We make household robots that appliance brands sell under their own names. We need a square window cleaning robot for people who can't safely reach the outside of their windows. It must wash tall panes, single or double glazed, from one side, with nobody touching it while it works.

It climbs wet vertical glass, wets the glass ahead of it in both directions of travel, and wipes close to the frame. On frameless glass it must notice the edge before it loses its hold. If the mains fail it must stay where it is and call for help. The user lifts it off by hand, washes whatever wipes the glass, and refills the water without tools.

The brands reopen the price every year, so we need a low factory cost that can still fall. We assemble in-house and have a toolroom. Our suppliers cover castings, sheet metal, turned and forged parts, plastics, rubber, powder metal, extrusions, textiles, motors, cells and circuit boards.

| Target | Limit |
|---|---|
| Volume | 50,000 a year |
| Factory cost | €48 at most |
| Footprint | 240 x 240 mm at most |
| Height, standing | 80 mm at most |
| Dry mass | 1.5 kg at most |
| Climbing speed | 70 mm/s at least |
| Hold after a mains failure | 40 min |
| Water carried | 40 ml at least |
| Unwiped strip along a straight frame | 25 mm at most |
| Existing adapter | 24 V, 3 A; 5.5 x 2.5 mm plug, centre-positive, with M8 x 0.75 locking ring |
| Pull by hand, off the glass | 70 N |
| Safety rope, up to 6 mm thick | 300 N when it catches a 1 m fall |

## Design

**What holding on to wet glass takes**

At the mass limit the robot weighs 1.5 x 9.81 = 15 N. A wet pad pressed on with 19 N drags by about 11 N at a friction of 0.6. The drive must therefore pull 26 N. If wet rubber grips at 0.5, the drive needs 52 N on the glass, and with the pad's 19 N the total is 71 N.

| Choice | Options | Decision |
|---|---|---|
| Holding | magnets through the pane; suction | Magnets need a second unit on the far side. Suction works from one side. |
| Moving | two turning pads; two tracks in a fixed pad | A turning pad must slip to wipe and grip to carry. Tracks separate the two jobs and hold a straight heading. |
| Wetting | pump, hose and nozzles; a mesh atomiser at each end | The atomiser needs no pump or valve, which serves the cost. |

A 240 mm square leaves room for about 250 cm² within a skirt that seals the body to a ring-shaped pad's plate. I choose 3 kPa: 3,000 Pa x 0.0254 m² = 76 N. Pad springs, skirt and edge feelers take 19 N, and 57 N bear on the tracks.

**A pad that floats, and tracks that don't**

If pad and tracks were both rigid, the pad's thickness would decide which of them bears. The pad plate therefore slides 4.2 mm on four shouldered screws, with four springs pressing it down. Standing free, the tracks hang 3.5 mm clear; suction draws the body down until they bear. A silicone skirt seals plate to chassis, and the outside air presses its lip on.

The pad is 194 mm square with notched corners, and hook tape holds it for washing. Corner rollers, 215 mm over all, run along the frame. Inside each, a sprung plunger drops when it passes the edge of the glass, and its flag interrupts a light beam. The plunger sits 98 mm from the centre and the pad's opening begins at 68 mm, so a little under 30 mm are left to stop in: 0.38 s at most at full speed. Stopping in time is to be tested; if it fails, the speed must drop.

**Fan: 3 kPa under a low roof**

A 60 mm impeller at 22,000 rpm has a tip speed of 69 m/s, and ρu² is 5.7 kPa. A little over half of that gives 3 kPa. A bought closed brushless motor sits directly on it. The damp exhaust passes round the motor in a sealed duct and leaves through 21 slots in the finger recess, away from board and battery.

**Track drive**

A flat motor position and a large ratio suit a worm: 44 x 30/12 = 110 to 1.

| Per track | Needed | Available |
|---|---|---|
| Wheel torque, climbing | 13 N x 13.5 mm = 0.18 N m | 0.25 N m rated |
| Motor torque at 0.25 N m, half lost in the gears | 4.5 mN m | 6 mN m |
| Motor speed at 55 rpm | 6,050 rpm | 7,000 rpm |
| Motor torque at the 0.6 N m peak | 10.9 mN m | about 13 mN m at the 0.65 A limit |

The belt moves 17 x 5 = 85 mm a turn, or 78 mm/s. At the peak, the shaft's flatted section sees at most 73 MPa in torsion, counted as a 3.48 mm round. Sintered bushes carry the shaft. A road wheel backs the belt midway between axles 77.5 mm apart.

The cost aim settles two things here. Both track units are identical, one turned half round, so one set of tools serves both. The belt has no tensioner: it is moulded 1.4 mm short on a polyester tape and stretched over fixed axles.

Each unit sits on two dowels 119.4 mm apart. Two mouldings can differ by 0.44 mm over that distance. The gear end therefore has a round hole, and the idler end a slot with 0.475 mm each way.

**Pieces and how they are made**

At 50,000 a year, moulds pay for themselves on every housing.

| Pieces | Material | Process and what it asks |
|---|---|---|
| Chassis, shell | PC-ABS V0, because they enclose the battery | injection moulding; 2 to 3 mm floors with ribs |
| Nozzle panels, strap mounts, button, pad plate, tanks, holders, flags, atomiser cups | ABS | injection moulding; draft, screws from hidden sides |
| Light guide | PC | injection moulding |
| Track frame, gear cover, volute, fan cover, impeller, shroud | PA6-GF30, for stiffness | injection moulding; slides for the frame, brass hub in the impeller |
| Wheels, cluster gear, rollers, plungers | acetal, for sliding | injection moulding; the worm wheel's teeth are hobbed afterwards |
| Output gear, wheel hub | sintered steel, sintered stainless | pressed in one level |
| Drive shaft | stainless 420 | headed, milled, hardened, ground |
| Worm, impeller hub | brass | turned in one chucking |
| Belt, skirt, filler plugs | silicone | rubber moulding |
| Springs | stainless 304 | coiled |
| Gaskets, pad foam, backing, wicks, strap | foam, fabric, felt, imitation leather | die cut |
| Pad cloth | microfibre fabric | formed and sewn |
| Circuit boards | FR4 | soldered; the main board is varnished |

Motors, battery, atomiser discs, bushes, pins, socket, speaker and screws are bought.

**Water at both ends**

A 26 ml tank lies right behind each nozzle. A felt wick with a spine and two legs keeps a part in the water whichever way the robot heads, and presses on the atomiser disc. The mist leaves along the glass, so whether it wets enough ahead is unproven; if not, the nozzles must tilt. Each tank fills through a plug in the top.

**When the mains fail**

The battery feeds fan, controller and alarm only; the tracks stop. The fan motor holds its speed down to 12 V, so a four-cell pack needs no step-up converter, which again saves cost. At 2.2 kPa, 56 - 19 = 37 N bear on the tracks, which at 0.5 hold 18 N against the 15 N of weight if the worms lock. The fan then takes 14 W. With about 2 W for the rest, a pack of 0.8 Ah would last 14.8 V x 0.8 Ah / 16 W = 44 min, but aged cells keep about four fifths of that, 35 min. The pack therefore has 1 Ah: 14.8 V x 1 Ah / 16 W = 55 min when new, and 44 min when aged. It is 90 mm long, and its tray fits between the forks that hold the right corner leads. The controller starts the robot only when the pack is full; an emptied one first charges for over 4 h at 0.24 A.

On the adapter, with both tracks stalled: fan 1.1 + tracks 1.3 + atomisers 0.16 + charger 0.2 + logic 0.1 = 2.86 A. A leaking pad can bring the fan to 2.1 A and the sum to 3.86 A; the controller must then stop the tracks.

**Handle and rope**

A flexible strap lies low over a finger recess, and its front end slides in slots so that it can rise under the hand. Pulled to a slope of about 23°, it carries 35 N / sin 23° = 90 N. Across its two holes, 14 x 2.5 mm remain: 2.6 MPa.

The rope loops round a 4 mm stainless pin held in the chassis below and the shell above, 12 mm apart. The shell's bore has 0.2 mm of play a side at its mouth, so at first the chassis holds the pin almost alone. With the rope at the top, that is at most 300 N x 12 mm = 3,600 N mm, over 6.28 mm³ = 573 MPa. Soft 304 stainless yields at about 210 MPa, so the pin is of hardened 420, like the drive shafts, which yields above 1,000 MPa and costs a little more.

**Leads, assembly and service**

Keyed plugs join the leads to one varnished main board. No lead crosses a moving joint, and those to the shell have slack to open it. Supply, battery and fan have 10 A plugs.

The track units, fan and shell are built separately. The chassis is pressed down on the four corner units; then the units go in from above: gaskets, track units, fan, tanks, battery, board, shell. Turned over, it takes the shell and track screws, then skirt, springs, plate and pad. The shell's screws are reached through holes in the plate, once the pad is peeled off.

**Check against the brief**

| Target | Verdict |
|---|---|
| Volume | the processes suit it; cavities and assembly time are to be worked out |
| Cost | not costed, which must be done before release; served by identical track units, fixed axles, atomisers and the battery without converter |
| Footprint | met: 215 x 215 mm over the rollers, under 240 |
| Height | met: 69 mm over the resting strap, under 80 |
| Mass | about 1.3 kg estimated; to be weighed |
| Speed | 78 mm/s by calculation; grip to be tested |
| Hold | 40 min not shown yet: 55 min with a new pack, 44 min with an aged one, before diode loss and cold; to be tested with an aged one, and the pack enlarged if short |
| Water | met: 52 ml in two tanks, over 40 |
| Unwiped strip | met: 107.5 - 86 = 21.5 mm with the pad uncompressed, under 25 |
| Adapter | the socket fits; 2.86 A of 3 A with the pad sealing well, but too much with a leaking pad unless the tracks stop; to be tested with one |
| Hand pull | strap section carries 70 N; strap, mounts and screws to be tested at 152 N |
| Rope | the hardened pin bears its 573 MPa by calculation; bosses and shell screws are still to be calculated; to be tested: pin, bosses and shell screws |

Weak spots that stay open:
- The tracks need a friction of 0.42 at 1.3 kg and 0.46 at 1.5 kg. Soapy glass may give less; the plate's springs must then be softer.
- The pad's notches leave an unwiped square of about 34 mm in each frame corner; the buyer must be asked about it.
- Suction can reach 76 N, so a user who pulls with the fan running can exceed the 70 N rating. At twice the suction, 152 N, the strap sees 2.6 x 152 / 70 = 5.6 MPa, which fabric-backed imitation leather should bear; strap, mounts and screws must be tested at that pull, and the rating settled with the buyer.
- The worm's lead angle of 5.3° is near the limit of self-locking when greased. The pad's friction helps to hold, but its 11 N can't carry 15 N alone: if the worms creep, they need a smaller lead angle.
- The pad's leak sets both suction and battery time, and must be measured.
- The edge flag passes its beam with only about 0.5 mm each way. A missed edge means a fall, so the controller lets the robot drive off only after all four beams have changed as suction draws it down. The tolerances from tip to beam are still to be added up.
- Ordinary ABS over the battery would feed a fire, so the shell is of the chassis's PC-ABS V0, which costs more. The nozzle panels are still ABS, and the closed housing needs a fire test; if it fails, they must change to PC-ABS V0 too.

design.py (build123d, millimetres) builds the pieces and their assembly, and ends with product, the parts list, where each made piece names the folder of its shop programs. Its other words: bodies: what moves as one, the first standing still; joins: how the copies of a body hold; joints: a tree, each at 0 in the pose drawn; holds_by: the pair that keeps a setting, or hand, or load; stops: copies that meet at the end of a range; couples: gears, screws, belts and cables; rolls: how it runs on the floor; springs: their two ends; cables: drawn only; order: each copy with the way it comes from, and how far; show: about six seconds of the product at work; along: threaded on before the wire is fixed; bends: pressed aside as the other moves; in_place: wound, tied or threaded where it sits; yearly: how many are made in a year; spec: the ratings, loads, sizes and flows of such a product; drives: what moves each axis. Part 1 of 3:

FILE: design.py
from math import acos, atan, cos, degrees, pi, radians, sin, sqrt, tan

from build123d import *


# The robot stands on its pad with the fan off. On the glass, suction draws the body down by SINK: the plate rises 2.5 to 3.5
# of its 4.2, the pad gives the rest, the tracks bear, and the ball tips are pressed in by 1.1.
# 3 kPa on the 254 cm2 within the skirt give 76 N. Springs and skirt hand 19 N to pad and tips, and 57 N are left on the tracks.
SINK = 3.5
DRAFT = 0.6
WALL, THIN_WALL = 2.5, 2
LEAD_IN = 0.3
PILOT, FILLED_PILOT, CLEAR, BOSS = 2.1, 2.3, 2.9, 5.6  # for 2.6 mm thread-forming screws; wider in glass-filled nylon
SIDES = (-1, 1)

# Shell
BODY, BODY_R = 213, 9
BAND_Z, BAND_TOP, SEAM = 12.5, 21, 0.2
FOOT_HALF, FLARE_HALF, FLARE_Z = 106.2, 105.2, 29
WALL_HALF, WALL_TOP = 104.8, 50
TIER_HALF, TIER_Z, TIER_TOP = 103.5, 52, 57
TOP_HALF, TOP = 101, 59.5
CEILING, RIB_Z = TOP - 3, 54  # the top carries the handle
INSIDE_HALF, LIP_HALF, LIP_Z = 103.3, 104.3, 19.4
HOLLOW_W, HOLLOW_L, HOLLOW_R, HOLLOW_Z, HOLLOW_SLOPE = 84, 88, 16, 51.5, 20  # finger recess
VENT_R, VENT_L, VENT_FROM, VENT_PITCH, VENTS = 26.25, 8.5, 175, 9.5, 21  # in the recess's floor, opposite the volute's window, so that the air passes the motor
SLOT_W, SPEAKER_PITCH = 2, 4.2
SPEAKER_AT, SPEAKER_Z = (-76, -33), 55.7
SHELL_SCREWS, SHELL_BOSS_Z = [(s * 97, t * 78) for s in SIDES for t in SIDES], 46
RIB, RIB_Y, BRACE_X, BRACE_Y = 1.2, 15, 19, 50
FORKS = {"inlet": (36, 53.5, 3.8, 51), "button": (-26, 62.5, 4.2, 47), "speaker": (-72, -57, 1.4, 49.5)}  # hold the shell's three leads: x, y, gap, foot

# Handle
MOUNT_W, MOUNT_TOP, MOUNT_WALL = 30.5, 64.5, 1.8
MOUNT_Y0, MOUNT_Y1, MOUNT_FOOT = 47, 98, 55.5
STRAP_W, STRAP_SEAMS = 29, 23.4
STRAP_T, TONGUE_W, STRAP_HOLE, STRAP_PIN_Y = 2.5, 26, 6, 54
STRAP_SLIDE, STRAP_TAIL = 10, 14  # the front end slides in slots, so that the strap lifts to 28 over the recess's floor
STRAP_FRONT, STRAP_REAR = STRAP_PIN_Y + STRAP_SLIDE + STRAP_TAIL, STRAP_PIN_Y + STRAP_TAIL
STRAP_ANGLE, STRAP_KNEE, STRAP_FLAT, STRAP_CROWN = 16, 10, 3, 150
STRAP_PINS = [(s * 6, STRAP_PIN_Y) for s in SIDES]
MOUNT_SCREWS = [*STRAP_PINS, (0, 92)]
BUTTON_Y, BUTTON_W, BUTTON_L, BUTTON_TOP = 76.5, 13, 11, MOUNT_TOP - 0.6  # sunk, so that a resting thumb doesn't work it
BUTTON_FOOT, BUTTON_PLAY, BUTTON_TRAVEL = TOP + 0.7, 0.3, 0.25  # it floats on the switch, clear of mount and shell
LIGHT_Y, LIGHT_W, LIGHT_L = 85.5, 9, 2.2
KEY_BOARD_Z, KEY_BOARD_T, KEY_BOARD_W, KEY_BOARD_L, KEY_SCREW_X = 51.4, 0.8, 27, 20, 9.5
KEY_BOARD_Y, KEY_BOARD_TOP, KEY_WIRE_Y, SWITCH_H = 78.5, KEY_BOARD_Z + KEY_BOARD_T, 8, 5
KEY_PADS = [(2 * k, -KEY_WIRE_Y) for k in range(-2, 3)]

# Nozzle panels
PANEL_BASE, PANEL_HEAD, PANEL_TOP, PANEL_Y = 87, 62.4, 39.5, 105.1
RECESS_BASE, RECESS_HEAD, RECESS_Z0, RECESS_Z1, RECESS_DEEP = 70, 57.5, 24.6, 38.2, 5.6
NOZZLE_Z, NOZZLE_RING, NOZZLE_D, RECESS_BLEND = 30.5, 9.5, 6.4, 0.8
FLANGE_Y, FLANGE_T, FLANGE_LAP = 102.2, 1.5, 2.8
PANEL_BACK = RECESS_DEEP + 1.8
CUP_SCREW_X, CUP_BOSS, CUP_T, CUP_D, PANEL_POST_X = 17, 6.5, 2.2, 23, 22.5
DISC_D, DISC_SEAL_D, DISC_SEAL_T, DISC_SEAL_FITTED = 16, 20, 3.6, 3.1
DISC_BACK, FEED_D, FEED_BORE, FEED_L = 1.8, 10, 7.6, 5.5  # the cup's stub plugs into the tank
CUP_Y = PANEL_Y - PANEL_BACK - CUP_BOSS - CUP_T
SPIGOT_D, SPIGOT_BORE, SPIGOT_L, TUBE_BEND = 3.3, 1.3, 6.5, 9  # for 2 x 4 silicone tube

# Supply socket, in a well that leaves 12 round its plug's ring for the fingers, and the anchor for a rope of up to 6
WELL_AT, WELL_D, WELL_Z, WELL_FLOOR = (71, 68), 35, 52.5, 2
ANCHOR_AT, ANCHOR_Z, ANCHOR_L = (62, 96.5), 17.6, 40
ROPE_Z0, ROPE_Z1, ROPE_WAY, ROPE_WALL, ROPE_WALL_TOP = 27, 39, 20, 1.9, 42

# Chassis
LEDGE_Z, LEDGE_TOP, KERB_TOP, FLOOR_RIB, FLOOR_RIB_TOP = 16.5, 18.5, 23.5, 1.6, 12.7
PAN_W, PAN_L, PAN_R, PAN_Z = 155.2, 130.8, 7, 6
PAN_TOP = PAN_Z + WALL
GRILLE_D, GRILLE_HOLE, GRILLE_PITCH, GRILLE_RINGS, PLENUM_TOP = 65, 2.4, 4, 7, 11.6
PORT_AT = (-28, 56.2)
LABEL, LABEL_DEEP = (44, 20, 2, 8, 49), 0.3  # field for the rating label
BATTERY_X, BATTERY_W, BATTERY_L, BATTERY_H, BATTERY_Z = 89.5, 22, 90, 31, 19.5
CLIPS = [(84, -56), (84, 56)]
LEDGE_RIBS_X, LEDGE_RIBS_Y, PAN_RIBS_X, PAN_RIBS_Y = [(32, 93), (48, 93), (64, 93)], (36.5, 64), (-24, -10, 10), (-22, -10, 10, 22)

# Corners
CORNER, ROLLER_D, ROLLER_Z, HOLDER_FLANGE_D, HOLDER_FLANGE_T = 98, 19, 5.5, 18.2, 1
BALL_D, BALL_Z = 11.4, 2.4
SLEEVE_D, SPIGOT_OUT, SPIGOT_IN, HOLDER_ROOF, HOLDER_TOP, LEG_W, BARB = 14.3, 9.6, 7.2, 11.2, 23, 3, 0.5
HOOK_Z = LEDGE_TOP + 0.2
STEM_D, STEM_FLATS, STEM_TOP, PLUNGER_SEAT, PLUNGER_TRAVEL = 4.9, 3.9, 25.2, 5, 3
FLAG_D, FLAG_TOP, VANE_Z, PEG_D = 8.2, 27, 24.5, 2.4
EDGE_BOARD_Z, EDGE_BOARD_T, EDGE_BOARD_W, EDGE_BOARD_FROM, EDGE_BOARD_TO = 20.2, 0.8, 11.5, 6.2, 26.2
SENSOR_U, PEG_U, EDGE_WIRE_U, EDGE_SCREW_U = 9, 14, 18, 22.5  # inward from the corner's axis
EDGE_PADS = [(EDGE_WIRE_U, 2.2 * k) for k in (1, 0, -1)]
TIP_SPRING = dict(wire=0.35, outer=6, active_coils=4, free_length=8.6, fitted_length=HOLDER_ROOF - PLUNGER_SEAT)

# Pad plate and pad
PLATE, PLATE_NOTCH, PLATE_Z, PLATE_TOP = 207.6, 87.5, 6, 8.5
RIM_NOTCH, RIM_R = 84.5, 7.5
RIM_HALF, RIM_T, PLATE_TRAVEL = 102, 2, 4.2
RIM_TOP = LEDGE_Z - PLATE_TRAVEL
OPENING_W, OPENING_L, OPENING_R = 157, 132, 7.6
GUIDE_LIP, GUIDE_LIP_Z, PAD_PLAY = 1.5, 3, 0.5  # the pad is laid round this lip, which keeps it from under the pan
PLATE_SCREWS, SHOULDER_L, SHOULDER_HEAD = [(s * 74, t * 91) for s in SIDES for t in SIDES], 7, 1.2
SKIRT_W, SKIRT_L, SKIRT_R = 156.4, 140.8, 14
BEAD, GROOVE_H, LIP_OUT, LIP_T, PLATE_RING, PLATE_RIB_PITCH = 2, 2.2, 9.3, 0.8, 12.6, 18  # skirt and ribs
SPRING_SEAT, SPRING_POCKET = LEDGE_Z + 1.5, 12.4
PLATE_SPRING = dict(wire=0.6, outer=11.6, active_coils=3.5, free_length=22, fitted_length=SPRING_SEAT - PLATE_TOP)  # 12 N in all at rest, 15 on the glass
PAD, PAD_NOTCH, PAD_EDGE = 194, 84.5, [(11, 0), (5.5, 0.9), (1.6, 2.5), (0, 5)]  # the edge's roll: inset, height
PAD_SEAM, PAD_SEAM_Z, PAD_SEAM_D = 0.9, 3.6, 0.8  # overlock: inset, height, thickness
CLOTH_T, FOAM_T, FOAM_INSET, FOAM_HEM, BACKING_T = 2, 3, 7, 2.2, 0.5
TAPE_T, TAPE_W, TAPE_X, TAPE_Y, LONG_TAPE, SHORT_TAPE = 1.5, 13, 87, 74.5, 172, 134  # 2 thick with the pad's loops
TAPE_Z = CLOTH_T + FOAM_T + BACKING_T

# Track unit, about the middle of its belt at the height of the axles
TRACK_X, BELT_W, BELT_D, AXLE_Y = 60, 18, 31, 38.75
AXLE_Z = SINK + BELT_D / 2
BELT_PITCH, WHEEL_TEETH, WHEEL_R, BELT_TOOTH, GUIDE_W, HUB_HALF = 5, 17, 12.75, 1.2, 2, 9.8  # teeth of T5 form
BELT_LAND, BELT_SLOT, TREAD_W, TREAD_DEEP = WHEEL_R + 0.02, BELT_W + 1.8, 1.4, 0.7
CORD_W, CORD_T, CORD_SKIN = 16, 0.4, 0.55  # the skin under the cord joins the teeth
BELT_STRETCH = 1.4  # moulded so much short of its 240, it runs at 17 N or more on the fixed axles
BELT_AXLE_Y = AXLE_Y - BELT_STRETCH / 4
ROAD_WHEEL_R, PIN_AXLES = WHEEL_R - BELT_TOOTH, (-AXLE_Y, 0)  # the road wheel backs the middle of the belt, on the tips of its teeth
WHEEL_HUB_AF, WHEEL_HUB_L = 7.5, 9
HOOD_Z, HOOD_TOP, HOOD_HALF, HOOD_END, HOOD_WALL, GEAR_FACE = -9.5, 18.5, 12.4, 57.2, 2.2, -12.8
BUSH_HALF, IDLER_HALF, TRACK_SCREW_Y, TRACK_SINK, GASKET_T = 15, 14, 59.7, 1.25, 1.5
DOWEL_X, DOWEL_D, DOWEL_L, DOWEL_PLAY = 4.8, 2.2, 3, 0.15
SEAT_SLOT, SEAT_NOSE = 0.8, 0.2  # the unit is located at its gear end; at the idler's end, dowel and screw stand in slots so much longer than wide
TRACK_GASKET, TRACK_GASKET_HOLE = (2 * HOOD_HALF + 1.2, 2 * HOOD_END + 0.2, 2), (BELT_SLOT, 2 * HOOD_END - 6, 1)
SPUR_M, PINION_Z, OUTPUT_Z, SHIFT, BACKLASH, MESH_ANGLE = 0.6, 12, 30, 0.35, 0.06, 54
WORM_M, WORM_WHEEL_Z, WORM_PITCH_D, WORM_L = 0.5, 44, 5.4, 10
WORM_LEAD, WORM_D, WORM_ROOT = pi * WORM_M, WORM_PITCH_D + 2 * WORM_M, WORM_PITCH_D - 2.5 * WORM_M
WORM_HELIX, WORM_WHEEL_R = degrees(atan(WORM_M / WORM_PITCH_D)), WORM_M * WORM_WHEEL_Z / 2  # the wheel's helix is the worm's lead angle, 5.3 degrees
WORM_GAP, WHEEL_LEAD = WORM_LEAD / 2 - 2.5 * WORM_M * tan(radians(20)), 2 * pi * WORM_WHEEL_R / tan(radians(WORM_HELIX))
OUTPUT_X, OUTPUT_W, WORM_X, WORM_WHEEL_W, PINION_W, CLUSTER_L = -22.3, 7, -26.3, 5, 7.8, 13.8  # 1 is left between the two wheels at the ends of their float
CLUSTER_Y = AXLE_Y + SPUR_M * (PINION_Z + OUTPUT_Z) / 2 * cos(radians(MESH_ANGLE))
CLUSTER_Z = SPUR_M * (PINION_Z + OUTPUT_Z) / 2 * sin(radians(MESH_ANGLE))
WORM_Z = CLUSTER_Z + (WORM_M * WORM_WHEEL_Z + WORM_PITCH_D) / 2
MOTOR_Y, MOTOR_WALL_Y, MOTOR_D, MOTOR_L, MOTOR_BOSS, MOTOR_SCREWS = 62.5, 60.5, 24.4, 31, 6.45, 17  # 370 motor
COVER_Y, COVER_Z0, COVER_Z1, COVER_X, COVER_WALL, COVER_SCREWS = 27.2, -11.5, 29.7, -32, 1.5, [(32.7, 21.5), (54, -5.3)]
GEAR_PIN_X, GEAR_PIN_L = -31, 20
SHAFT_D, SHAFT_FLAT, JOURNAL_D, JOURNAL_L = 3.97, 1.5, 2.97, 5.2  # runs in sintered bushes 4 x 8 x 4 and 3 x 6 x 4
SHAFT_L = HUB_HALF + JOURNAL_L - OUTPUT_X

# Fan
IMPELLER_D, EYE_D, BLADES, BLADE_H, BLADE_SWEEP, BLADE_SEAT = 60, 24, 9, 6, 62, 0.5
SHROUD_Z, SHROUD_T, BACK_T = 16.1, 1.4, 1.5
BACK_Z = SHROUD_Z + SHROUD_T + BLADE_H
HUB_Z, HUB_L, HUB_D, HUB_BORE, HUB_NECK, HUB_NECK_L = 17, 9.5, 5, 2.99, 4.5, 1.5
BALANCE_R, BALANCE_W, BALANCE_H = 28.5, 2, 1.2  # the welded impeller is balanced on its motor to G6.3, by milling this rim
VOLUTE_Z, VOLUTE_TOP, VOLUTE_WALL, TONGUE_R, MID_R, OUTLET_R, OUTLET_W, OUTLET_Y = 13, 27.7, 1.8, 31.5, 34, 36, 22, 37
OUTLET_CORNERS, WINDOW_Y, WINDOW_LAND = (10, 3), 16, 1.35
FAN_SCREWS, FAN_MOTOR_D, FAN_MOTOR_L, FAN_MOTOR_PCD = [(39, 0), (0, 38), (-42, 0), (0, -40.3)], 40, 19, 22
FAN_MOTOR_Z, EAR_D = VOLUTE_TOP + VOLUTE_WALL, 7.4
DUCT_SEAL_W, DUCT_SEAL_T, SQUEEZED = 3, 2, 1.4  # foam of 2 is squeezed to 1.4
DUCT_TOP = HOLLOW_Z - THIN_WALL - SQUEEZED

# The front tank, 26 ml, right behind its nozzle; the rear one is the same, turned half round
TANK_X0, TANK_X1, TANK_Y0, TANK_Y1 = -14, 46, -85, -60
TANK_Z, TANK_TOP, TANK_WALL, TANK_EAR_T = 19, 44, 1.6, 2.6
TANK_SCREWS, TANK_RESTS = [(-5, -55.5), (37, -55.5)], [(-8, -81), (40, -81)]
SOCKET_D, GLAND_D, GLAND_L, O_RING = 17, 13.2, 2.6, 2  # for an O-ring 10 x 2
WICK_T, WICK_W, WICK_SPINE, WICK_PRESS, WICK_LEGS = 5, 5, 6, 0.3, (0, 41.5)
WICK_Z, WICK_Y = NOZZLE_Z - WICK_T / 2, TANK_Y0 + TANK_WALL + 0.4
WICK_POSTS, POST_D = [(WICK_LEGS[0], -66), (WICK_LEGS[1], -66), (WICK_LEGS[1], -80)], 2.6
PROBES, PROBE_Z, PROBE_L, BREATHER_AT = [(s * 4, -80) for s in SIDES], WICK_Z + WICK_T - 1, 16, (16, -70)
FILLER_AT, FILLER_D, NECK_D, PLUG_W, PLUG_L, PLUG_Z, PLUG_FLOOR = (35, -73), 10.4, 15, 17, 28, 57, 1.5
NECK_TOP = PLUG_Z - PLUG_FLOOR - SQUEEZED
SCOOP_W, SCOOP_L, SCOOP_UNDER, SCOOP_DEEP = 14, 12, 6, 1.5  # for a fingertip, under the plug's end

# Main board and plugs
BOARD_X, BOARD_Z, BOARD_W, BOARD_L, BOARD_T = -77, 41, 48, 162, 1.6
BOARD_TOP = BOARD_Z + BOARD_T
BOARD_SCREWS, BOARD_NOTCH = [(20, -77), (20, 77), (-18, -45), (-18, 45)], (10, 10)
VH_PITCH, VH_H, VH_PIN, VH_PIN_Z, VH_PIN_L, VH_PADS, VH_HOLE, VH_PLUG_L = 3.96, 8.5, 1.14, 4.6, 7.7, 13.4, 1.7, 13  # JST VH
XH_PITCH, XH_H, XH_DEEP, XH_PADS, GH_PITCH, GH_H, GH_DEEP = 2.5, 6.1, 7, 9.2, 1.25, 4.05, 4.25  # JST XH and GH
SUPPLY_PLUGS = {"inlet": (2, 23, 44), "battery": (3, 23, 32), "fan": (4, 23, -4)}  # ways, x and y of the pins' tips
POWER_PLUGS = {"right motor": (2, 9, BOARD_L / 2, 90), "left motor": (2, 0, -BOARD_L / 2, -90),
               "front nozzle": (3, 10.5, -BOARD_L / 2, -90), "rear nozzle": (3, -1.5, BOARD_L / 2, 90)}  # ways, mouth x, y, heading
SIGNAL_PLUGS = {"front left": (3, -18, -63), "rear left": (3, -18.5, 63), "front right": (3, 19, -49.5), "rear right": (3, 19, 8),
                "front probes": (2, 19.5, -56.5), "rear probes": (2, -10.5, 68.5), "speaker": (2, -18.5, -56), "button": (5, -18, 55.5)}  # ways, x, y
GAUGE_PORT_Y, GAUGE_PORT_Z = 2.8, 4.5
GAUGE_AT = (17, PORT_AT[1] + GAUGE_PORT_Y)
SUPPLY_WIRE, POWER_WIRE, THIN_WIRE = 1.8, 1.3, 0.8  # AWG 20, 22 and 28

# Loudspeaker 28 x 5
SPEAKER_D = 28  # outside diameter
SPEAKER_H = 5  # depth over all
SPEAKER_RIM = 2  # width of the gasket on the rim
SPEAKER_RIM_H = 0.6  # gasket thickness
SPEAKER_TRAY = 2.6  # basket depth, rim to floor
SPEAKER_FLOOR = 22  # diameter of the basket's floor
SPEAKER_CUP = 13.5  # magnet cup diameter
SPEAKER_VENT = 2.2  # vents in the floor

# Locking DC socket 5.5 x 2.5 with an M8 x 0.75 bush, which also takes the plug's nut
DC_BUSH, DC_BUSH_L, DC_FLAT, DC_BODY, DC_BODY_L, DC_NUT, DC_NUT_H = 8, 9, 3.6, 11, 10, 10, 2
DC_MOUTH, DC_PIN, DC_DEEP, DC_TAG_Y, DC_TAG_L = 5.7, 2.45, 9.5, 4, 4.5
DC_TAGS = {"sleeve": -DC_TAG_Y, "pin": 0, "switch": DC_TAG_Y}


def flat(*shapes):
    """A sketch of oblongs (width, length, corner radius, x, y)."""
    with BuildSketch() as sketch:
        for w, l, r, *at in shapes:
            with Locations(tuple(at) or (0, 0)):
                RectangleRounded(w, l, r) if r else Rectangle(w, l)
    return sketch.sketch


def outline(*corners):
    """A sketch through corners (x, y) or (x, y, radius)."""
    with BuildSketch() as sketch:
        with BuildLine():
            Polyline(*[c[:2] for c in corners], close=True)
        make_face()
        for x, y, r in [c for c in corners if len(c) == 3 and c[2]]:
            fillet(sketch.vertices().sort_by_distance((x, y, 0))[0], r)
    return sketch.sketch


def cross_corners(half, notch, r_out, r_in):
    """A square with its four corners notched out."""
    quarter = [(half, notch, r_out), (notch, notch, r_in), (notch, half, r_out)]
    return [(c * x - s * y, s * x + c * y, r) for c, s in ((1, 0), (0, 1), (-1, 0), (0, -1)) for x, y, r in quarter]


def cross(*sizes):
    return outline(*cross_corners(*sizes))


def trapezoid(base, head, z0, z1, more=0, r=0.6):
    """Stands on z0, and is grown by more at its flanks and head."""
    lean = (base - head) / 2 / (z1 - z0)
    half = base / 2 + more * sqrt(1 + lean ** 2)
    top = half - lean * (z1 + more - z0)
    return outline((-half, z0), (half, z0), (top, z1 + more, r), (-top, z1 + more, r))


def prism(sketch, z0, z1, draft=DRAFT, mode=Mode.ADD, plane=Plane.XY):
    """Extrudes a sketch from z0 to z1; it narrows on the way by the draft."""
    solid = extrude(sketch, amount=abs(z1 - z0), dir=(0, 0, 1), mode=Mode.PRIVATE)
    if draft:
        solid = Part([one.draft(one.faces().filter_by(Plane.XY, reverse=True), Plane.XY, draft) for one in solid.solids()])
    add(plane.offset(z0) * (solid if z1 > z0 else solid.mirror(Plane.XY)), mode=mode)


def boss(d, z0, z1, draft=DRAFT, mode=Mode.ADD):
    """A round boss that is d across at z0, and narrows toward z1 by the draft."""
    tip = d / 2 - abs(z1 - z0) * tan(radians(draft))
    with Locations((0, 0, (z0 + z1) / 2)):
        if draft:
            Cone(*((d / 2, tip) if z1 > z0 else (tip, d / 2)), abs(z1 - z0), mode=mode)
        else:
            Cylinder(d / 2, abs(z1 - z0), mode=mode)


def bore(d, z0, z1, draft=0, lead=LEAD_IN):
    """A hole from its mouth at z0 to z1, with a lead-in."""
    boss(d, z0, z1, draft, Mode.SUBTRACT)
    if lead:
        boss(d + 2 * lead, z0, z0 + (lead + 0.1) * (1 if z1 > z0 else -1), 45, Mode.SUBTRACT)


def slotted(d, more, z0, z1, lead=LEAD_IN):
    """A slot along y, so much more long than wide, from its mouth at z0 up to z1, with a lead-in."""
    for width, top, draft in ((d, z1, 0), (d + 2 * lead, z0 + lead + 0.1, 45)):
        with BuildSketch(mode=Mode.PRIVATE) as slot:
            SlotCenterToCenter(more, width, rotation=90)
        prism(slot.sketch, z0, top, draft, Mode.SUBTRACT)


def turned(*profile, mode=Mode.ADD):
    """Revolves a profile of (radius, z) about z."""
    add(revolve(Plane.XZ * outline(*profile), Axis.Z, mode=Mode.PRIVATE), mode=mode)


def spigot(z0, way=1):
    """A hose spigot with a low barb, which strips out of the mould; its bore is cut by the piece."""
    r = SPIGOT_D / 2
    turned(*[(x, z0 + way * z) for x, z in ((0, 0), (r, 0), (r - 0.04, SPIGOT_L - 2.4), (r + 0.1, SPIGOT_L - 1.9), (r - 0.13, SPIGOT_L), (0, SPIGOT_L))])


def polar(r, angle):
    return (r * cos(radians(angle)), r * sin(radians(angle)))


def round_path(w, l, r):
    """The line round an oblong, from the middle of its +x side."""
    with BuildLine() as path:
        FilletPolyline((w / 2, 0), (w / 2, l / 2), (-w / 2, l / 2), (-w / 2, -l / 2), (w / 2, -l / 2), (w / 2, -1), radius=r)
    return Wire([*path.edges(), Edge.make_line((w / 2, -1), (w / 2, 0))])


CORNERS = [Pos(s * CORNER, t * CORNER) * Rot(0, 0, a) for s, t, a in ((-1, -1, 45), (1, -1, 135), (1, 1, 225), (-1, 1, 315))]  # x points inward
HALF_TURN = [Rot(0, 0, 0), Rot(0, 0, 180)]
SIDEWAYS = Plane.YZ.location  # x along y, y up, z along the axles
FACING = Plane((0, 0, 0), x_dir=(-1, 0, 0), z_dir=(0, 1, 0)).location  # y up, z toward the rear


# Housing

def plug_outline(more=0):
    """About the filler's axis; the long end is the tab."""
    return flat((PLUG_L + 2 * more, PLUG_W + 2 * more, 4 + more, (PLUG_L - PLUG_W) / 2, 0))


def scoop_outline(more=0):
    end = PLUG_L - PLUG_W / 2
    return flat((SCOOP_UNDER + SCOOP_L + 2 * more, SCOOP_W + 2 * more, 4 + more, end + (SCOOP_L - SCOOP_UNDER) / 2, 0))


def make_shell():
    with BuildPart() as shell:
        with BuildSketch(Plane.XZ) as wall:
            with BuildLine():
                ThreePointArc((FOOT_HALF, BAND_TOP + SEAM), (FLARE_HALF + 0.3, (BAND_TOP + FLARE_Z) / 2), (FLARE_HALF, FLARE_Z))
                Polyline((FLARE_HALF, FLARE_Z), (WALL_HALF, WALL_TOP), (TIER_HALF + 0.1, TIER_Z), (TIER_HALF, TIER_TOP), (TOP_HALF, TOP), (TOP_HALF - WALL, TOP),
                         (TOP_HALF - WALL, CEILING), (TOP_HALF - 1, CEILING), (TIER_HALF - WALL, TIER_TOP - 1), (TIER_HALF - WALL + 0.1, TIER_Z - 0.4),
                         (WALL_HALF - WALL, WALL_TOP - 0.4), (FLARE_HALF - WALL, FLARE_Z), (INSIDE_HALF, LIP_Z), (LIP_HALF, LIP_Z), (LIP_HALF + 0.05, BAND_TOP + SEAM), (FOOT_HALF, BAND_TOP + SEAM))
            make_face()
            fillet([wall.vertices().sort_by_distance((x, z, 0))[0] for x, z in ((TIER_HALF, TIER_TOP), (TOP_HALF, TOP))], 0.5)
        sweep(path=round_path(BODY, BODY, BODY_R))
        prism(flat((2 * TOP_HALF - WALL, 2 * TOP_HALF - WALL, 2.7)), CEILING, TOP, 0)
        prism(flat((HOLLOW_W + 2.8, HOLLOW_L + 2.8, HOLLOW_R + 1.4)), CEILING, HOLLOW_Z - THIN_WALL, HOLLOW_SLOPE)
        for s in SIDES:  # ribs under the top; the two on the right hold the battery down
            prism(flat((2 * TOP_HALF + 2, RIB, 0, 0, s * BRACE_Y), (RIB, TOP_HALF - HOLLOW_L / 2 + 5, 0, s * BRACE_X, (TOP_HALF + HOLLOW_L / 2 - 3) / 2)), CEILING, RIB_Z, 0)
            prism(flat((RIB, TOP_HALF - HOLLOW_L / 2 + 5, 0, s * BRACE_X, -(TOP_HALF + HOLLOW_L / 2 - 3) / 2), (2 * TOP_HALF + 2, RIB, 0, 0, s * RIB_Y)), CEILING, RIB_Z, 0)
            prism(flat((BATTERY_W + 2.6, RIB + 0.2, 0, BATTERY_X + 0.3, s * RIB_Y)), CEILING, BATTERY_Z + BATTERY_H + 1.4)
        with Locations(*HALF_TURN), Locations(FILLER_AT):  # seats of the filler plugs
            prism(plug_outline(0.3 + PLUG_FLOOR), CEILING, PLUG_Z - PLUG_FLOOR, 0)
            prism(scoop_outline(PLUG_FLOOR), CEILING, PLUG_Z - SCOOP_DEEP - PLUG_FLOOR, 0)
            prism(plug_outline(0.3), TOP, PLUG_Z, 1, Mode.SUBTRACT)
            prism(scoop_outline(), TOP, PLUG_Z - SCOOP_DEEP, 3, Mode.SUBTRACT)
            bore(FILLER_D + 1.6, PLUG_Z, PLUG_Z - PLUG_FLOOR)
        for x, y, gap, foot in FORKS.values():
            prism(flat(*[(4, RIB + 0.2, 0, x, y + s * (gap + RIB + 0.2) / 2) for s in SIDES]), CEILING, foot)
        prism(flat((HOLLOW_W, HOLLOW_L, HOLLOW_R)), TOP, HOLLOW_Z, HOLLOW_SLOPE, Mode.SUBTRACT)
        fillet(shell.faces().filter_by(Plane.XY).sort_by_distance((0, 0, HOLLOW_Z))[0].edges(), 2.5)
        for x, y in SHELL_SCREWS:
            prism(flat((4, RIB, 0, x * (TOP_HALF - 0.5) / abs(x), y)), CEILING, SHELL_BOSS_Z + 6)
        with Locations(*SHELL_SCREWS):
            boss(BOSS + 0.4, CEILING, SHELL_BOSS_Z)
            bore(PILOT, SHELL_BOSS_Z, SHELL_BOSS_Z + 11, DRAFT)
        with Locations(*HALF_TURN), Locations(*MOUNT_SCREWS):  # cups for the mounts' bosses
            boss(BOSS + 3.8, CEILING, MOUNT_FOOT - 1.8)
            bore(BOSS + 0.3, TOP, MOUNT_FOOT, DRAFT)
            bore(CLEAR, MOUNT_FOOT, MOUNT_FOOT - 1.8, lead=0)
        with Locations(*[(s * KEY_SCREW_X, KEY_BOARD_Y) for s in SIDES]):
            boss(BOSS, CEILING, KEY_BOARD_TOP)
            bore(PILOT, KEY_BOARD_TOP, KEY_BOARD_Z + 6.7, DRAFT)
        with Locations((0, BUTTON_Y)):
            bore(3.9, TOP, CEILING)
        prism(flat((LIGHT_W + 0.3, LIGHT_L + 0.3, 0.6, 0, LIGHT_Y)), TOP, CEILING, 0, Mode.SUBTRACT)
        with Locations(ANCHOR_AT):
            boss(8, CEILING, ROPE_Z1)
            prism(flat((ROPE_WAY - 0.4, 1.4, 0), (1.4, TOP_HALF + 2 - ANCHOR_AT[1], 0, 0, (TOP_HALF + 2 - ANCHOR_AT[1]) / 2)), CEILING, ROPE_Z1)  # ribs to the wall, and into the chassis's guide
            bore(4.4, ROPE_Z1, ANCHOR_Z + ANCHOR_L + 0.5, 0.5)
        with Locations(WELL_AT):
            boss(WELL_D + 3.6, CEILING, WELL_Z - WELL_FLOOR)
            bore(WELL_D, TOP, WELL_Z, 1, 0.5)
            prism(bush_section(0.15), WELL_Z, WELL_Z - WELL_FLOOR, 0, Mode.SUBTRACT)
        with Locations(SPEAKER_AT):
            boss(SPEAKER_D + 3.2, CEILING, SPEAKER_Z - 1.8, 0)
            bore(SPEAKER_D + 0.3, SPEAKER_Z - 1.8, SPEAKER_Z)
            bore(SPEAKER_D - 4, SPEAKER_Z, CEILING, lead=0)
        with BuildSketch(Plane.XY.offset(TOP)):
            for k in range(-2, 3):
                with Locations((SPEAKER_AT[0] + k * SPEAKER_PITCH, SPEAKER_AT[1])):
                    SlotOverall(21 - 2 * k * k, SLOT_W, rotation=90)
        extrude(amount=CEILING - TOP, mode=Mode.SUBTRACT)
        with BuildSketch(Plane.XY.offset(HOLLOW_Z)):
            with PolarLocations(VENT_R, VENTS, VENT_FROM, VENTS * VENT_PITCH):
                SlotOverall(VENT_L, SLOT_W)
        extrude(amount=-THIN_WALL, mode=Mode.SUBTRACT)
        for notch in shell_notches():
            add(notch, mode=Mode.SUBTRACT)
    return shell.part


def shell_notches(reach=BODY / 2 + 1):
    """Openings for the two nozzle panels and for the rope; the lip stops short of the panels' flanges."""
    lean = (PANEL_BASE - PANEL_HEAD) / (PANEL_TOP - BAND_TOP)
    panel = trapezoid(PANEL_BASE + 3 * lean, PANEL_HEAD, BAND_TOP - 3, PANEL_TOP, 0.15)
    rope = Pos(-ANCHOR_AT[0], 0) * trapezoid(ROPE_WAY + 0.6, ROPE_WAY, BAND_TOP - 3, ROPE_Z1 - 1, r=3)
    notches = []
    for turn, sketch in zip((*HALF_TURN, HALF_TURN[1]), (panel, panel, rope)):
        with BuildPart() as notch:
            prism(sketch, FLANGE_Y - 0.2, reach, 0, plane=Plane.XZ)
        notches.append(turn * notch.part)
    return notches


def pan_outline(more):
    return flat((PAN_W + 2 * more, PAN_L + 2 * more, PAN_R + more))


def skirt_outline(more):
    return flat((SKIRT_W + 2 * more, SKIRT_L + 2 * more, SKIRT_R + more))


def rope_way(more=0):
    """About the anchor pin, open toward the rear."""
    return flat((ROPE_WAY + 2 * more, 2 * ROPE_WAY + 2 * more, ROPE_WAY / 2 + more - 0.1, 0, ROPE_WAY / 2))


def make_chassis():
    with BuildPart() as chassis:
        prism(flat((BODY, BODY, BODY_R)), BAND_Z, BAND_TOP)
        chamfer(chassis.faces().filter_by(Plane.XY).edges(), 0.3)
        prism(flat((BODY - 2 * THIN_WALL, BODY - 2 * THIN_WALL, BODY_R - THIN_WALL)), BAND_TOP, LEDGE_TOP, 1, Mode.SUBTRACT)
        prism(cross(BODY / 2 - THIN_WALL, CORNER - 6.6, 0.8, 6.6), BAND_Z, LEDGE_Z, 1, Mode.SUBTRACT)
        prism(skirt_outline(BEAD + RIB), LEDGE_Z, LEDGE_Z - GROOVE_H, 0)  # the skirt's groove
        prism(skirt_outline(BEAD) - skirt_outline(0), LEDGE_Z, LEDGE_Z - GROOVE_H, 0, Mode.SUBTRACT)
        prism(flat((SKIRT_W - 2 * SKIRT_R, SKIRT_L - 2 * RIB, 1)), LEDGE_Z, LEDGE_Z - GROOVE_H, 0, Mode.SUBTRACT)
        prism(pan_outline(0), LEDGE_Z, PAN_Z, 1)
        fillet(chassis.faces().sort_by(Axis.Z)[0].edges(), 1.5)
        prism(pan_outline(-THIN_WALL), LEDGE_TOP, PAN_TOP, 1, Mode.SUBTRACT)
        prism(flat(LABEL), PAN_Z, PAN_Z + LABEL_DEEP, 0, Mode.SUBTRACT)

        with BuildPart():  # ribs against the suction: a kerb round the pan, and spokes out to the band and in to the fan's seat
            prism(pan_outline(0), LEDGE_TOP, KERB_TOP)
            prism(flat(*[(2 * INSIDE_HALF - 1.6, FLOOR_RIB, 0, 0, s * y) for s in SIDES for y in LEDGE_RIBS_Y],
                       *[(FLOOR_RIB, 2 * y, 0, s * x, 0) for s in SIDES for x, y in LEDGE_RIBS_X]), LEDGE_TOP, KERB_TOP)
            prism(pan_outline(-THIN_WALL), LEDGE_TOP, KERB_TOP, -DRAFT, Mode.SUBTRACT)
            with Locations(*HALF_TURN):
                prism(flat((TANK_X1 - TANK_X0 + 1, 40, 0, (TANK_X0 + TANK_X1) / 2, TANK_Y1 - 20)), LEDGE_TOP, KERB_TOP, -DRAFT, Mode.SUBTRACT)  # the tanks lie here
            with Locations(ANCHOR_AT):
                prism(rope_way(ROPE_WALL / 2), LEDGE_TOP, KERB_TOP, 0, Mode.SUBTRACT)
        with BuildPart():
            prism(flat(*[(FLOOR_RIB, PAN_L - THIN_WALL, 0, x, 0) for x in PAN_RIBS_X], *[(2 * (TRACK_X - HOOD_HALF) - 1, FLOOR_RIB, 0, 0, y) for y in PAN_RIBS_Y]), PAN_TOP, FLOOR_RIB_TOP)
            boss(FAN_GASKET[0] + 0.3, PLENUM_TOP, FLOOR_RIB_TOP, -3, Mode.SUBTRACT)  # their ends centre the fan's gasket
            boss(GRILLE_D - 2, PAN_TOP, PLENUM_TOP, 0, Mode.SUBTRACT)

        with Locations(*HALF_TURN), Locations((TRACK_X, 0)):  # seats of the track units
            prism(flat((BELT_SLOT, 2 * AXLE_Y + 27, 2)), PAN_Z, PAN_TOP, 0, Mode.SUBTRACT)
            prism(flat((GEAR_FACE - COVER_X + 1, MOTOR_WALL_Y - COVER_Y, 0.5, (GEAR_FACE + COVER_X) / 2 - 0.3, (MOTOR_WALL_Y + COVER_Y) / 2 + 0.3)), PAN_TOP, PAN_TOP - 1.3, 0, Mode.SUBTRACT)
            prism(flat(*[(BOSS + DOWEL_X, 6 + more, 0.5, DOWEL_X / 2, s * (TRACK_SCREW_Y + 0.8 - more / 2)) for s, more in zip(SIDES, (SEAT_NOSE, 0))],
                       (10, 2.6, 0.5, WORM_X, MOTOR_Y - 0.2)), PAN_TOP, AXLE_Z + HOOD_Z, 0)
            prism(flat((1.6, 4, 0, -IDLER_HALF - 0.9, 1.4 - AXLE_Y), (1.6, 4, 0, -IDLER_HALF - 0.9, 0), *[(2.2, 4, 0, IDLER_HALF + 1.2, y) for y in PIN_AXLES]), PAN_TOP, AXLE_Z + 2)  # keep the axle pins in
            with Locations(*[(DOWEL_X, s * TRACK_SCREW_Y) for s in SIDES]):  # dowels
                boss(DOWEL_D, AXLE_Z + HOOD_Z, AXLE_Z + HOOD_Z + DOWEL_L, 1)
            with Locations((0, TRACK_SCREW_Y)):
                bore(CLEAR, PAN_Z, AXLE_Z + HOOD_Z, lead=TRACK_SINK)
            with Locations((0, -TRACK_SCREW_Y)):  # the frame's boss shuts this slot against the vacuum
                slotted(CLEAR, SEAT_SLOT, PAN_Z, AXLE_Z + HOOD_Z, TRACK_SINK)

        boss(GRILLE_D, PAN_TOP, PLENUM_TOP, 1)  # seat of the fan
        bore(GRILLE_D - 5, PLENUM_TOP, PAN_TOP, 1, 0)
        turned((GRILLE_D / 2 - 1.4, PAN_Z), (GRILLE_D / 2, PAN_Z), (GRILLE_D / 2 - 0.2, PAN_Z + 0.6), (GRILLE_D / 2 - 1.2, PAN_Z + 0.6), mode=Mode.SUBTRACT)
        with Locations(*FAN_SCREWS):
            boss(BOSS + 0.2, PAN_TOP, VOLUTE_TOP - VOLUTE_WALL)
            bore(PILOT, VOLUTE_TOP - VOLUTE_WALL, FAN_MOTOR_Z - 12.7, DRAFT)
            bore(3.2, PAN_Z, FAN_MOTOR_Z - 14, DRAFT, 0)
        with Locations(PORT_AT):
            spigot(PAN_TOP)
            bore(SPIGOT_BORE, PAN_Z, PAN_TOP + SPIGOT_L)

        with Locations(*HALF_TURN):  # seats of the tanks
            with Locations(*TANK_SCREWS):
                boss(BOSS, PAN_TOP, TANK_Z)
                bore(PILOT, TANK_Z, PAN_TOP + 1, DRAFT)
            with Locations(*TANK_RESTS):
                boss(4, LEDGE_TOP, TANK_Z, 0)

        with Locations(*PLATE_SCREWS):  # pockets for the plate's springs
            boss(SPRING_POCKET + 3.4, LEDGE_TOP, SPRING_SEAT + 1.8, 10)
            boss(BOSS, SPRING_SEAT + 1.8, SPRING_SEAT + 8.6)
            bore(SPRING_POCKET, LEDGE_Z, SPRING_SEAT, 3)
            bore(PILOT, SPRING_SEAT, SPRING_SEAT + 7.3, DRAFT)
        with Locations(*SHELL_SCREWS):  # hollow towers
            boss(9.4, LEDGE_TOP, SHELL_BOSS_Z, 1)
            bore(6.4, LEDGE_Z, SHELL_BOSS_Z - 1.8, 1)
            bore(CLEAR, SHELL_BOSS_Z, SHELL_BOSS_Z - 1.8, lead=0)
        with Locations((BOARD_X, 0)), Locations(*BOARD_SCREWS):
            boss(8.2, LEDGE_TOP, BOARD_Z - 6.7, 1)
            boss(BOSS, BOARD_Z - 6.7, BOARD_Z)
            bore(5.2, LEDGE_Z, BOARD_Z - 8.4, 1, 0)
            bore(PILOT, BOARD_Z, BOARD_Z - 7.1, DRAFT)

        with Locations(*CORNERS):
            bore(SPIGOT_OUT + 0.3, BAND_Z, LEDGE_TOP, DRAFT, 0.5)
            prism(flat((2, 1.9, 0, SPIGOT_OUT / 2, 0)), BAND_Z, LEDGE_TOP, DRAFT, Mode.SUBTRACT)  # keyway
            prism(flat((RIB, 8, 0, SENSOR_U, 0), (3.6, 3.6, 1, PEG_U, 0)), LEDGE_TOP, EDGE_BOARD_Z, 0)
            with Locations((PEG_U, 0)):  # locates the board and guides the flag
                boss(PEG_D, EDGE_BOARD_Z, FLAG_TOP + PLUNGER_TRAVEL + 0.5)
            with Locations((EDGE_SCREW_U, 0)):
                boss(BOSS, LEDGE_TOP, EDGE_BOARD_Z, 0)
                boss(BOSS - 0.4, LEDGE_Z, EDGE_BOARD_Z - 6.8)
                bore(PILOT, EDGE_BOARD_Z, EDGE_BOARD_Z - 5.8, DRAFT)

        for s in SIDES:  # slots and props for the panels
            with Locations(*HALF_TURN):
                prism(flat((24, RIB, 0, s * 26, FLANGE_Y - FLANGE_T - 0.7), (24, 2.6, 0, s * 26, FLANGE_Y + 1.4)), LEDGE_TOP, BAND_TOP - 0.1, 0)
                prism(flat((1.6, 4.5, 0, s * PANEL_POST_X, PANEL_Y - PANEL_BACK - 2.3)), LEDGE_TOP, RECESS_Z1 - 3)
        with BuildPart(), Locations(ANCHOR_AT):  # a guide leads the rope's end round the pin and out again
            prism(rope_way(ROPE_WALL), LEDGE_TOP, ROPE_WALL_TOP)
            prism(rope_way(), ROPE_WALL_TOP, LEDGE_TOP, DRAFT, Mode.SUBTRACT)
            prism(flat((2 * ROPE_WAY, 2 * ROPE_WAY, 0, 0, FLANGE_Y - ANCHOR_AT[1] - ROPE_WAY)), LEDGE_TOP, ROPE_WALL_TOP, DRAFT, Mode.INTERSECT)
        with Locations(ANCHOR_AT):  # ribbed boss for the pin
            boss(8, LEDGE_TOP, ROPE_Z0)
            prism(flat((ROPE_WAY + 1, 1.5, 0), (1.5, ROPE_WAY / 2 + 1, 0, 0, -ROPE_WAY / 4)), LEDGE_TOP, ROPE_Z0 - 0.5)
            bore(3.97, ROPE_Z0, ANCHOR_Z)

        with Locations((BATTERY_X, 0)):
            prism(flat((BATTERY_W + 3.7, BATTERY_L + 3.7, 2.5)), LEDGE_TOP, BATTERY_Z + 8)
            prism(flat((BATTERY_W + 0.6, BATTERY_L + 0.6, 1)), BATTERY_Z + 8, BATTERY_Z, DRAFT, Mode.SUBTRACT)
        with Locations(*CLIPS):  # forks for the corner leads
            prism(flat(*[(1.4, 4, 0, s * 2.1, 0) for s in SIDES]), LEDGE_TOP, LEDGE_TOP + 7)
        with BuildSketch(Plane.XY.offset(PAN_Z)):
            Circle(GRILLE_HOLE / 2)
            for ring in range(1, GRILLE_RINGS + 1):
                with PolarLocations(ring * GRILLE_PITCH, 6 * ring):
                    Circle(GRILLE_HOLE / 2)
        extrude(amount=WALL, mode=Mode.SUBTRACT)
    return chassis.part


def make_nozzle_panel():
    """Its face lies on z = 0, y is the robot's height, and z points into the robot."""
    flange = PANEL_Y - FLANGE_Y
    with BuildPart() as panel:
        prism(trapezoid(PANEL_BASE, PANEL_HEAD, BAND_TOP, PANEL_TOP), 0, flange, 0)
        prism(trapezoid(PANEL_BASE, PANEL_HEAD, BAND_TOP, PANEL_TOP, FLANGE_LAP), flange, flange + FLANGE_T, 0)
        prism(flat((PANEL_BASE - 8, BAND_TOP - LEDGE_TOP, 0, 0, (BAND_TOP + LEDGE_TOP) / 2)), flange, flange + FLANGE_T, 0)  # tongue
        loft([Plane.XY.offset(flange + FLANGE_T) * trapezoid(RECESS_BASE + 9, RECESS_HEAD + 5, RECESS_Z0 - 2.9, RECESS_Z1 + 2.1),
              Plane.XY.offset(PANEL_BACK) * trapezoid(RECESS_BASE + 3, RECESS_HEAD + 2.5, RECESS_Z0 - 1.2, RECESS_Z1 + 1.7)])
        with Locations((0, NOZZLE_Z)):
            boss(CUP_D, flange, flange + FLANGE_T, 0)
            boss(CUP_D, flange + FLANGE_T, PANEL_BACK, 1)
        with BuildPart(mode=Mode.SUBTRACT) as recess:
            loft([trapezoid(PANEL_BASE - 1.8, PANEL_HEAD - 0.4, BAND_TOP + 0.6, PANEL_TOP - 0.9, r=0),
                  Plane.XY.offset(RECESS_DEEP) * trapezoid(RECESS_BASE, RECESS_HEAD, RECESS_Z0, RECESS_Z1, r=0)])
            fillet(recess.edges() - recess.edges().group_by(Axis.Z)[0], RECESS_BLEND)
        with Locations((0, NOZZLE_Z)):
            turned((0, RECESS_DEEP), (NOZZLE_RING / 2, RECESS_DEEP), (NOZZLE_RING / 2 - 0.6, RECESS_DEEP + 0.6), (NOZZLE_D / 2 + 0.4, RECESS_DEEP + 0.7),
                   (NOZZLE_D / 2, RECESS_DEEP + 1.1), (NOZZLE_D / 2, PANEL_BACK), (0, PANEL_BACK), mode=Mode.SUBTRACT)
            with Locations(*[(s * CUP_SCREW_X, 0) for s in SIDES]):
                boss(BOSS - 0.2, PANEL_BACK, PANEL_BACK + CUP_BOSS)
                bore(PILOT, PANEL_BACK + CUP_BOSS, PANEL_BACK, DRAFT)
    return panel.part

# Handle

def make_strap_mount():
    length = MOUNT_Y1 - MOUNT_Y0
    under = MOUNT_TOP - MOUNT_WALL
    with BuildPart() as mount:
        prism(flat((MOUNT_W, length, 2, 0, MOUNT_Y0 + length / 2)), TOP, MOUNT_TOP, 3)
        fillet(mount.faces().sort_by(Axis.Z)[-1].edges(), 0.8)
        prism(flat((MOUNT_W - 2 * MOUNT_WALL, length - 2 * MOUNT_WALL, 0.6, 0, MOUNT_Y0 + length / 2)), TOP, under, 3, Mode.SUBTRACT)
        prism(flat((TONGUE_W + 0.6, 6, 0, 0, MOUNT_Y0)), TOP, TOP + STRAP_T + 0.1, 0, Mode.SUBTRACT)  # the strap's mouth
        with Locations(*MOUNT_SCREWS):
            boss(BOSS, under, MOUNT_FOOT)
            bore(PILOT, MOUNT_FOOT, under, DRAFT)
    return mount.part


def make_button_mount():
    with BuildPart() as mount:
        add(make_strap_mount())
        prism(flat((TONGUE_W - 2, RIB, 0, 0, STRAP_PIN_Y)), MOUNT_TOP - MOUNT_WALL, TOP + STRAP_T - 0.3, 0)  # presses on the strap's fixed end
        prism(flat((BUTTON_W + 2.8, BUTTON_L + 2.8, 3.4, 0, BUTTON_Y)), MOUNT_TOP - MOUNT_WALL, BUTTON_FOOT + 1.2 + BUTTON_PLAY, 0)
        prism(flat((BUTTON_W + 0.5, BUTTON_L + 0.5, 2.2, 0, BUTTON_Y)), BUTTON_FOOT + 1.2 + BUTTON_PLAY, MOUNT_TOP, DRAFT, Mode.SUBTRACT)
        prism(flat((LIGHT_W + 0.2, LIGHT_L + 0.2, 0.6, 0, LIGHT_Y)), MOUNT_TOP, MOUNT_TOP - MOUNT_WALL, 0, Mode.SUBTRACT)
    return mount.part


def make_button():
    with BuildPart() as button:
        prism(flat((BUTTON_W, BUTTON_L, 2)), BUTTON_FOOT + 1.2, BUTTON_TOP)
        fillet(button.faces().sort_by(Axis.Z)[-1].edges(), 0.4)
        prism(flat((BUTTON_W + 2.4, BUTTON_L + 2.4, 3)), BUTTON_FOOT, BUTTON_FOOT + 1.2, 0)
        prism(flat((BUTTON_W - 2.6, BUTTON_L - 2.6, 0.8)), BUTTON_FOOT, BUTTON_TOP - 1.5, 1, Mode.SUBTRACT)
        boss(3.1, BUTTON_TOP - 1.5, KEY_BOARD_TOP + SWITCH_H)
    return button.part


def make_light_guide():
    shoulder = MOUNT_TOP - MOUNT_WALL - 0.2
    with BuildPart() as guide:
        prism(flat((LIGHT_W + 2.6, LIGHT_L + 1.3, 0.8)), TOP, shoulder, 1)
        prism(flat((LIGHT_W, LIGHT_L, 0.5)), shoulder, MOUNT_TOP, 1)
        prism(flat((LIGHT_W, LIGHT_L, 0.5)), TOP, KEY_BOARD_TOP + 1.6, 1)
    return guide.part


STRAP_SPAN = (STRAP_KNEE + STRAP_CROWN) * sin(radians(STRAP_ANGLE)) + STRAP_FLAT * cos(radians(STRAP_ANGLE))


def strap_line(depth, end):
    """The strap's arch in y and z, so far under its top face."""
    a, top = radians(STRAP_ANGLE), TOP + STRAP_T
    knee = lambda t: (STRAP_SPAN - (STRAP_KNEE + depth) * sin(t), top + STRAP_KNEE - (STRAP_KNEE + depth) * cos(t))
    crown = top + (STRAP_KNEE + STRAP_CROWN) * (1 - cos(a)) + STRAP_FLAT * sin(a) - depth
    shoulder = ((STRAP_CROWN - depth) * sin(a), crown - (STRAP_CROWN - depth) * (1 - cos(a)))
    with BuildLine() as line:
        if end > STRAP_SPAN:
            Line((end, top - depth), knee(0))
        ThreePointArc(knee(0), knee(a / 2), knee(a))
        Line(knee(a), shoulder)
        mirror(about=Plane.YZ)
        ThreePointArc(shoulder, (0, crown), (-shoulder[0], shoulder[1]))
    return line.wire()


def make_strap():
    with BuildPart() as strap:
        with BuildSketch(Plane.YZ):
            with BuildLine():
                add([strap_line(depth, STRAP_FRONT) for depth in (0, STRAP_T)])
                for s in SIDES:
                    Line((s * STRAP_FRONT, TOP), (s * STRAP_FRONT, TOP + STRAP_T))
            make_face()
        extrude(amount=STRAP_W / 2, both=True)
        prism(flat((STRAP_W + 2, 20, 0, 0, STRAP_REAR + 10), *[(4, 40, 0, s * (TONGUE_W / 2 + 2), t * (MOUNT_Y0 + 19.5)) for s in SIDES for t in SIDES]), TOP - 1, MOUNT_TOP, 0, Mode.SUBTRACT)
        with Locations(*STRAP_PINS):
            bore(STRAP_HOLE, TOP, MOUNT_TOP, lead=0)
        with BuildSketch(Plane.XY.offset(TOP)):
            with Locations(*[(x, -y - STRAP_SLIDE / 2) for x, y in STRAP_PINS]):
                SlotCenterToCenter(STRAP_SLIDE, STRAP_HOLE, rotation=90)
        extrude(amount=STRAP_T, mode=Mode.SUBTRACT)
    return strap.part


def make_seam():
    path = Plane.YZ * strap_line(0, 0)
    with BuildPart() as seam:
        with BuildSketch(Plane(path @ 0, z_dir=path % 0)):
            Circle(0.22)
        sweep(path=path)
    return seam.part


# Corners, about their own axis

def stem_section(more=0):
    with BuildSketch() as section:
        Circle(STEM_D / 2 + more)
        Rectangle(STEM_FLATS + 2 * more, 2 * STEM_D, mode=Mode.INTERSECT)
    return section.sketch


def make_roller():
    z0, z1 = ROLLER_Z + HOLDER_FLANGE_T + 0.15, BAND_Z - 0.15
    with BuildPart() as roller:
        turned((SLEEVE_D / 2 + 0.5, z0), (ROLLER_D / 2 - 0.06, z0, 0.3), (ROLLER_D / 2, z1, 0.5), (SLEEVE_D / 2 + 0.17, z1), (SLEEVE_D / 2 + 0.23, z0 + 0.3))
    return roller.part


def hook_windows():
    """The steel that forms the underside of each barb comes up through these."""
    with BuildPart() as windows:
        prism(flat((LEG_W + 0.2, BALL_D - 0.1, 0)), HOLDER_ROOF, HOOK_Z)
        boss(SPIGOT_OUT - 0.24, HOOK_Z, HOLDER_ROOF, mode=Mode.SUBTRACT)
    return windows.part


def make_holder():
    r = SPIGOT_OUT / 2
    with BuildPart() as holder:
        turned((BALL_D / 2 + 0.25, ROLLER_Z), (HOLDER_FLANGE_D / 2 - 0.4, ROLLER_Z), (HOLDER_FLANGE_D / 2, ROLLER_Z + 0.4), (HOLDER_FLANGE_D / 2, ROLLER_Z + HOLDER_FLANGE_T),
               (SLEEVE_D / 2, ROLLER_Z + HOLDER_FLANGE_T), (SLEEVE_D / 2 - 0.06, BAND_Z), (r, BAND_Z), (r - 0.1, HOLDER_TOP - 0.4), (r - 0.3, HOLDER_TOP),
               (SPIGOT_IN / 2 + 0.1, HOLDER_TOP), (SPIGOT_IN / 2, BAND_Z), (0, BAND_Z), (0, HOLDER_ROOF), (BALL_D / 2 + 0.19, HOLDER_ROOF))
        with BuildPart():  # barbs
            turned((r - 0.5, HOOK_Z), (r + BARB, HOOK_Z), (r + BARB, HOOK_Z + 0.5), (r - 0.2, HOOK_Z + 3), (r - 0.5, HOOK_Z + 3))
            Box(LEG_W, 20, 60, mode=Mode.INTERSECT)
        prism(flat(*[(1.3, 14, 0, s * (LEG_W / 2 + 0.5), 0) for s in SIDES]), HOLDER_TOP, BAND_Z, DRAFT, Mode.SUBTRACT)  # frees the two legs
        prism(flat((1.6, 1.6, 0, r, 0)), BAND_Z, LEDGE_TOP - 0.5)  # key
        add(hook_windows(), mode=Mode.SUBTRACT)
        prism(stem_section(0.1), HOLDER_ROOF, BAND_Z, 0, Mode.SUBTRACT)
    return holder.part


def make_plunger():
    rise, rim = ROLLER_Z - BALL_Z, HOLDER_ROOF - PLUNGER_TRAVEL
    with BuildPart() as plunger:
        with BuildSketch(Plane.XZ):
            with BuildLine():
                RadiusArc((0, BALL_Z), (BALL_D / 2, ROLLER_Z), -((BALL_D / 2) ** 2 + rise ** 2) / (2 * rise))
                Polyline((BALL_D / 2, ROLLER_Z), (BALL_D / 2 - 0.03, rim), (4.3, rim), (4.2, PLUNGER_SEAT), (0, PLUNGER_SEAT), (0, BALL_Z))
            make_face()
        revolve(axis=Axis.Z)
        prism(stem_section(), PLUNGER_SEAT, STEM_TOP, 0.5)
        bore(1.4, STEM_TOP, STEM_TOP - 5, DRAFT, 0.15)
    return plunger.part


def make_flag():
    with BuildPart() as flag:
        boss(FLAG_D, FLAG_TOP, HOLDER_TOP)
        prism(flat((PEG_U, 1.2, 0, PEG_U / 2, 0)), FLAG_TOP, VANE_Z, 0)
        with Locations((PEG_U, 0)):  # an eye on the peg keeps the vane in the middle of the sensor's slot
            boss(PEG_D + 2.6, FLAG_TOP, VANE_Z, 0)
            bore(PEG_D + 0.5, VANE_Z, FLAG_TOP)
        prism(stem_section(-0.08), HOLDER_TOP, STEM_TOP, 0, Mode.SUBTRACT)
        bore(1.9, FLAG_TOP, STEM_TOP, lead=0)
    return flag.part


def spring_room(spring):
    with BuildPart() as coil:
        boss(spring["outer"], 0, spring["fitted_length"], 0)
        bore(spring["outer"] - 2 * spring["wire"], 0, spring["fitted_length"], lead=0)
    return coil.part


def make_tip_spring():
    return spring_room(TIP_SPRING)


# Pad plate and pad

def plate_opening(more=0):
    return flat((OPENING_W + 2 * more, OPENING_L + 2 * more, OPENING_R + more))


def opening_sizes(more=0):
    """The pad's opening, round the plate's lip."""
    more += GUIDE_LIP + PAD_PLAY
    return OPENING_W + 2 * more, OPENING_L + 2 * more, OPENING_R + more


def opening(more=0):
    return flat(opening_sizes(more))


def tape_recess(more=0):
    return flat((2 * TAPE_X + TAPE_W + 0.6 + 2 * more, 2 * TAPE_Y + TAPE_W + 0.6 + 2 * more, 8 + more))


def make_pad_plate():
    span = 2 * RIM_HALF - RIM_T
    with BuildPart() as plate:
        prism(cross(PLATE / 2, PLATE_NOTCH, 1.5, 6), PLATE_Z, PLATE_TOP, 1)
        chamfer(plate.faces().filter_by(Plane.XY).edges(), 0.25)
        prism(cross(RIM_HALF, RIM_NOTCH, RIM_R, 9), PLATE_TOP, RIM_TOP, 1)
        prism(cross(RIM_HALF - RIM_T, RIM_NOTCH - RIM_T, RIM_R - RIM_T, 9 + RIM_T), RIM_TOP, PLATE_TOP, 1, Mode.SUBTRACT)
        with BuildPart():  # ribs, clear of the skirt's lip
            prism(flat(*[(FLOOR_RIB, span, 0, k * PLATE_RIB_PITCH, 0) for k in (-3, -1, 0, 1, 3)], *[(span, FLOOR_RIB, 0, 0, k * PLATE_RIB_PITCH) for k in range(-3, 4)]), PLATE_TOP, RIM_TOP)
            prism(skirt_outline(PLATE_RING + FLOOR_RIB), PLATE_TOP, RIM_TOP)
            prism(skirt_outline(PLATE_RING), RIM_TOP, PLATE_TOP, DRAFT, Mode.SUBTRACT)
        prism(tape_recess(), PLATE_Z, TAPE_Z + TAPE_T, 0, Mode.SUBTRACT)
        prism(plate_opening(GUIDE_LIP + 0.1), TAPE_Z + TAPE_T, GUIDE_LIP_Z, 2)
        prism(plate_opening(), GUIDE_LIP_Z, PLATE_TOP, -DRAFT, Mode.SUBTRACT)
        with Locations(*PLATE_SCREWS):  # cups that guide the springs and slide on the screws' shoulders
            boss(9.8, PLATE_TOP, SPRING_SEAT - PLATE_TRAVEL, 1)
            bore(7.7, PLATE_Z, SPRING_SEAT - SHOULDER_L, 1)
            bore(4.6, SPRING_SEAT - SHOULDER_L, SPRING_SEAT, lead=0)
        with Locations(*SHELL_SCREWS):  # the shell's screws pass here, so that the plate can stay on
            bore(5.3, PLATE_Z, PLATE_TOP, lead=0)
    return plate.part


def skirt_profile():
    """Outward from the groove's inner wall, and up: a bead in the chassis's groove, and a lip that the outside air presses on the plate."""
    root, tip = LEDGE_Z - GROOVE_H - 0.35, PLATE_TOP - 0.3
    return [(-0.15, LEDGE_Z), (BEAD + 0.15, LEDGE_Z), (BEAD + 0.15, root), (LIP_OUT + LIP_T / 2, tip + 0.85 * LIP_T), (LIP_OUT, tip), (BEAD - 0.6, root - 0.5), (-0.15, root - 0.5)]


def make_skirt():
    with BuildPart() as skirt:
        sweep(Plane.XZ * outline(*[(SKIRT_W / 2 + d, z) for d, z in skirt_profile()]), path=round_path(SKIRT_W, SKIRT_L, SKIRT_R))
    return skirt.part


def make_plate_spring():
    return spring_room(PLATE_SPRING)


def pad_corners(inset):
    return cross_corners(PAD / 2 - inset, PAD_NOTCH - inset, 7 - min(inset, 4), 5 + min(inset, 4))
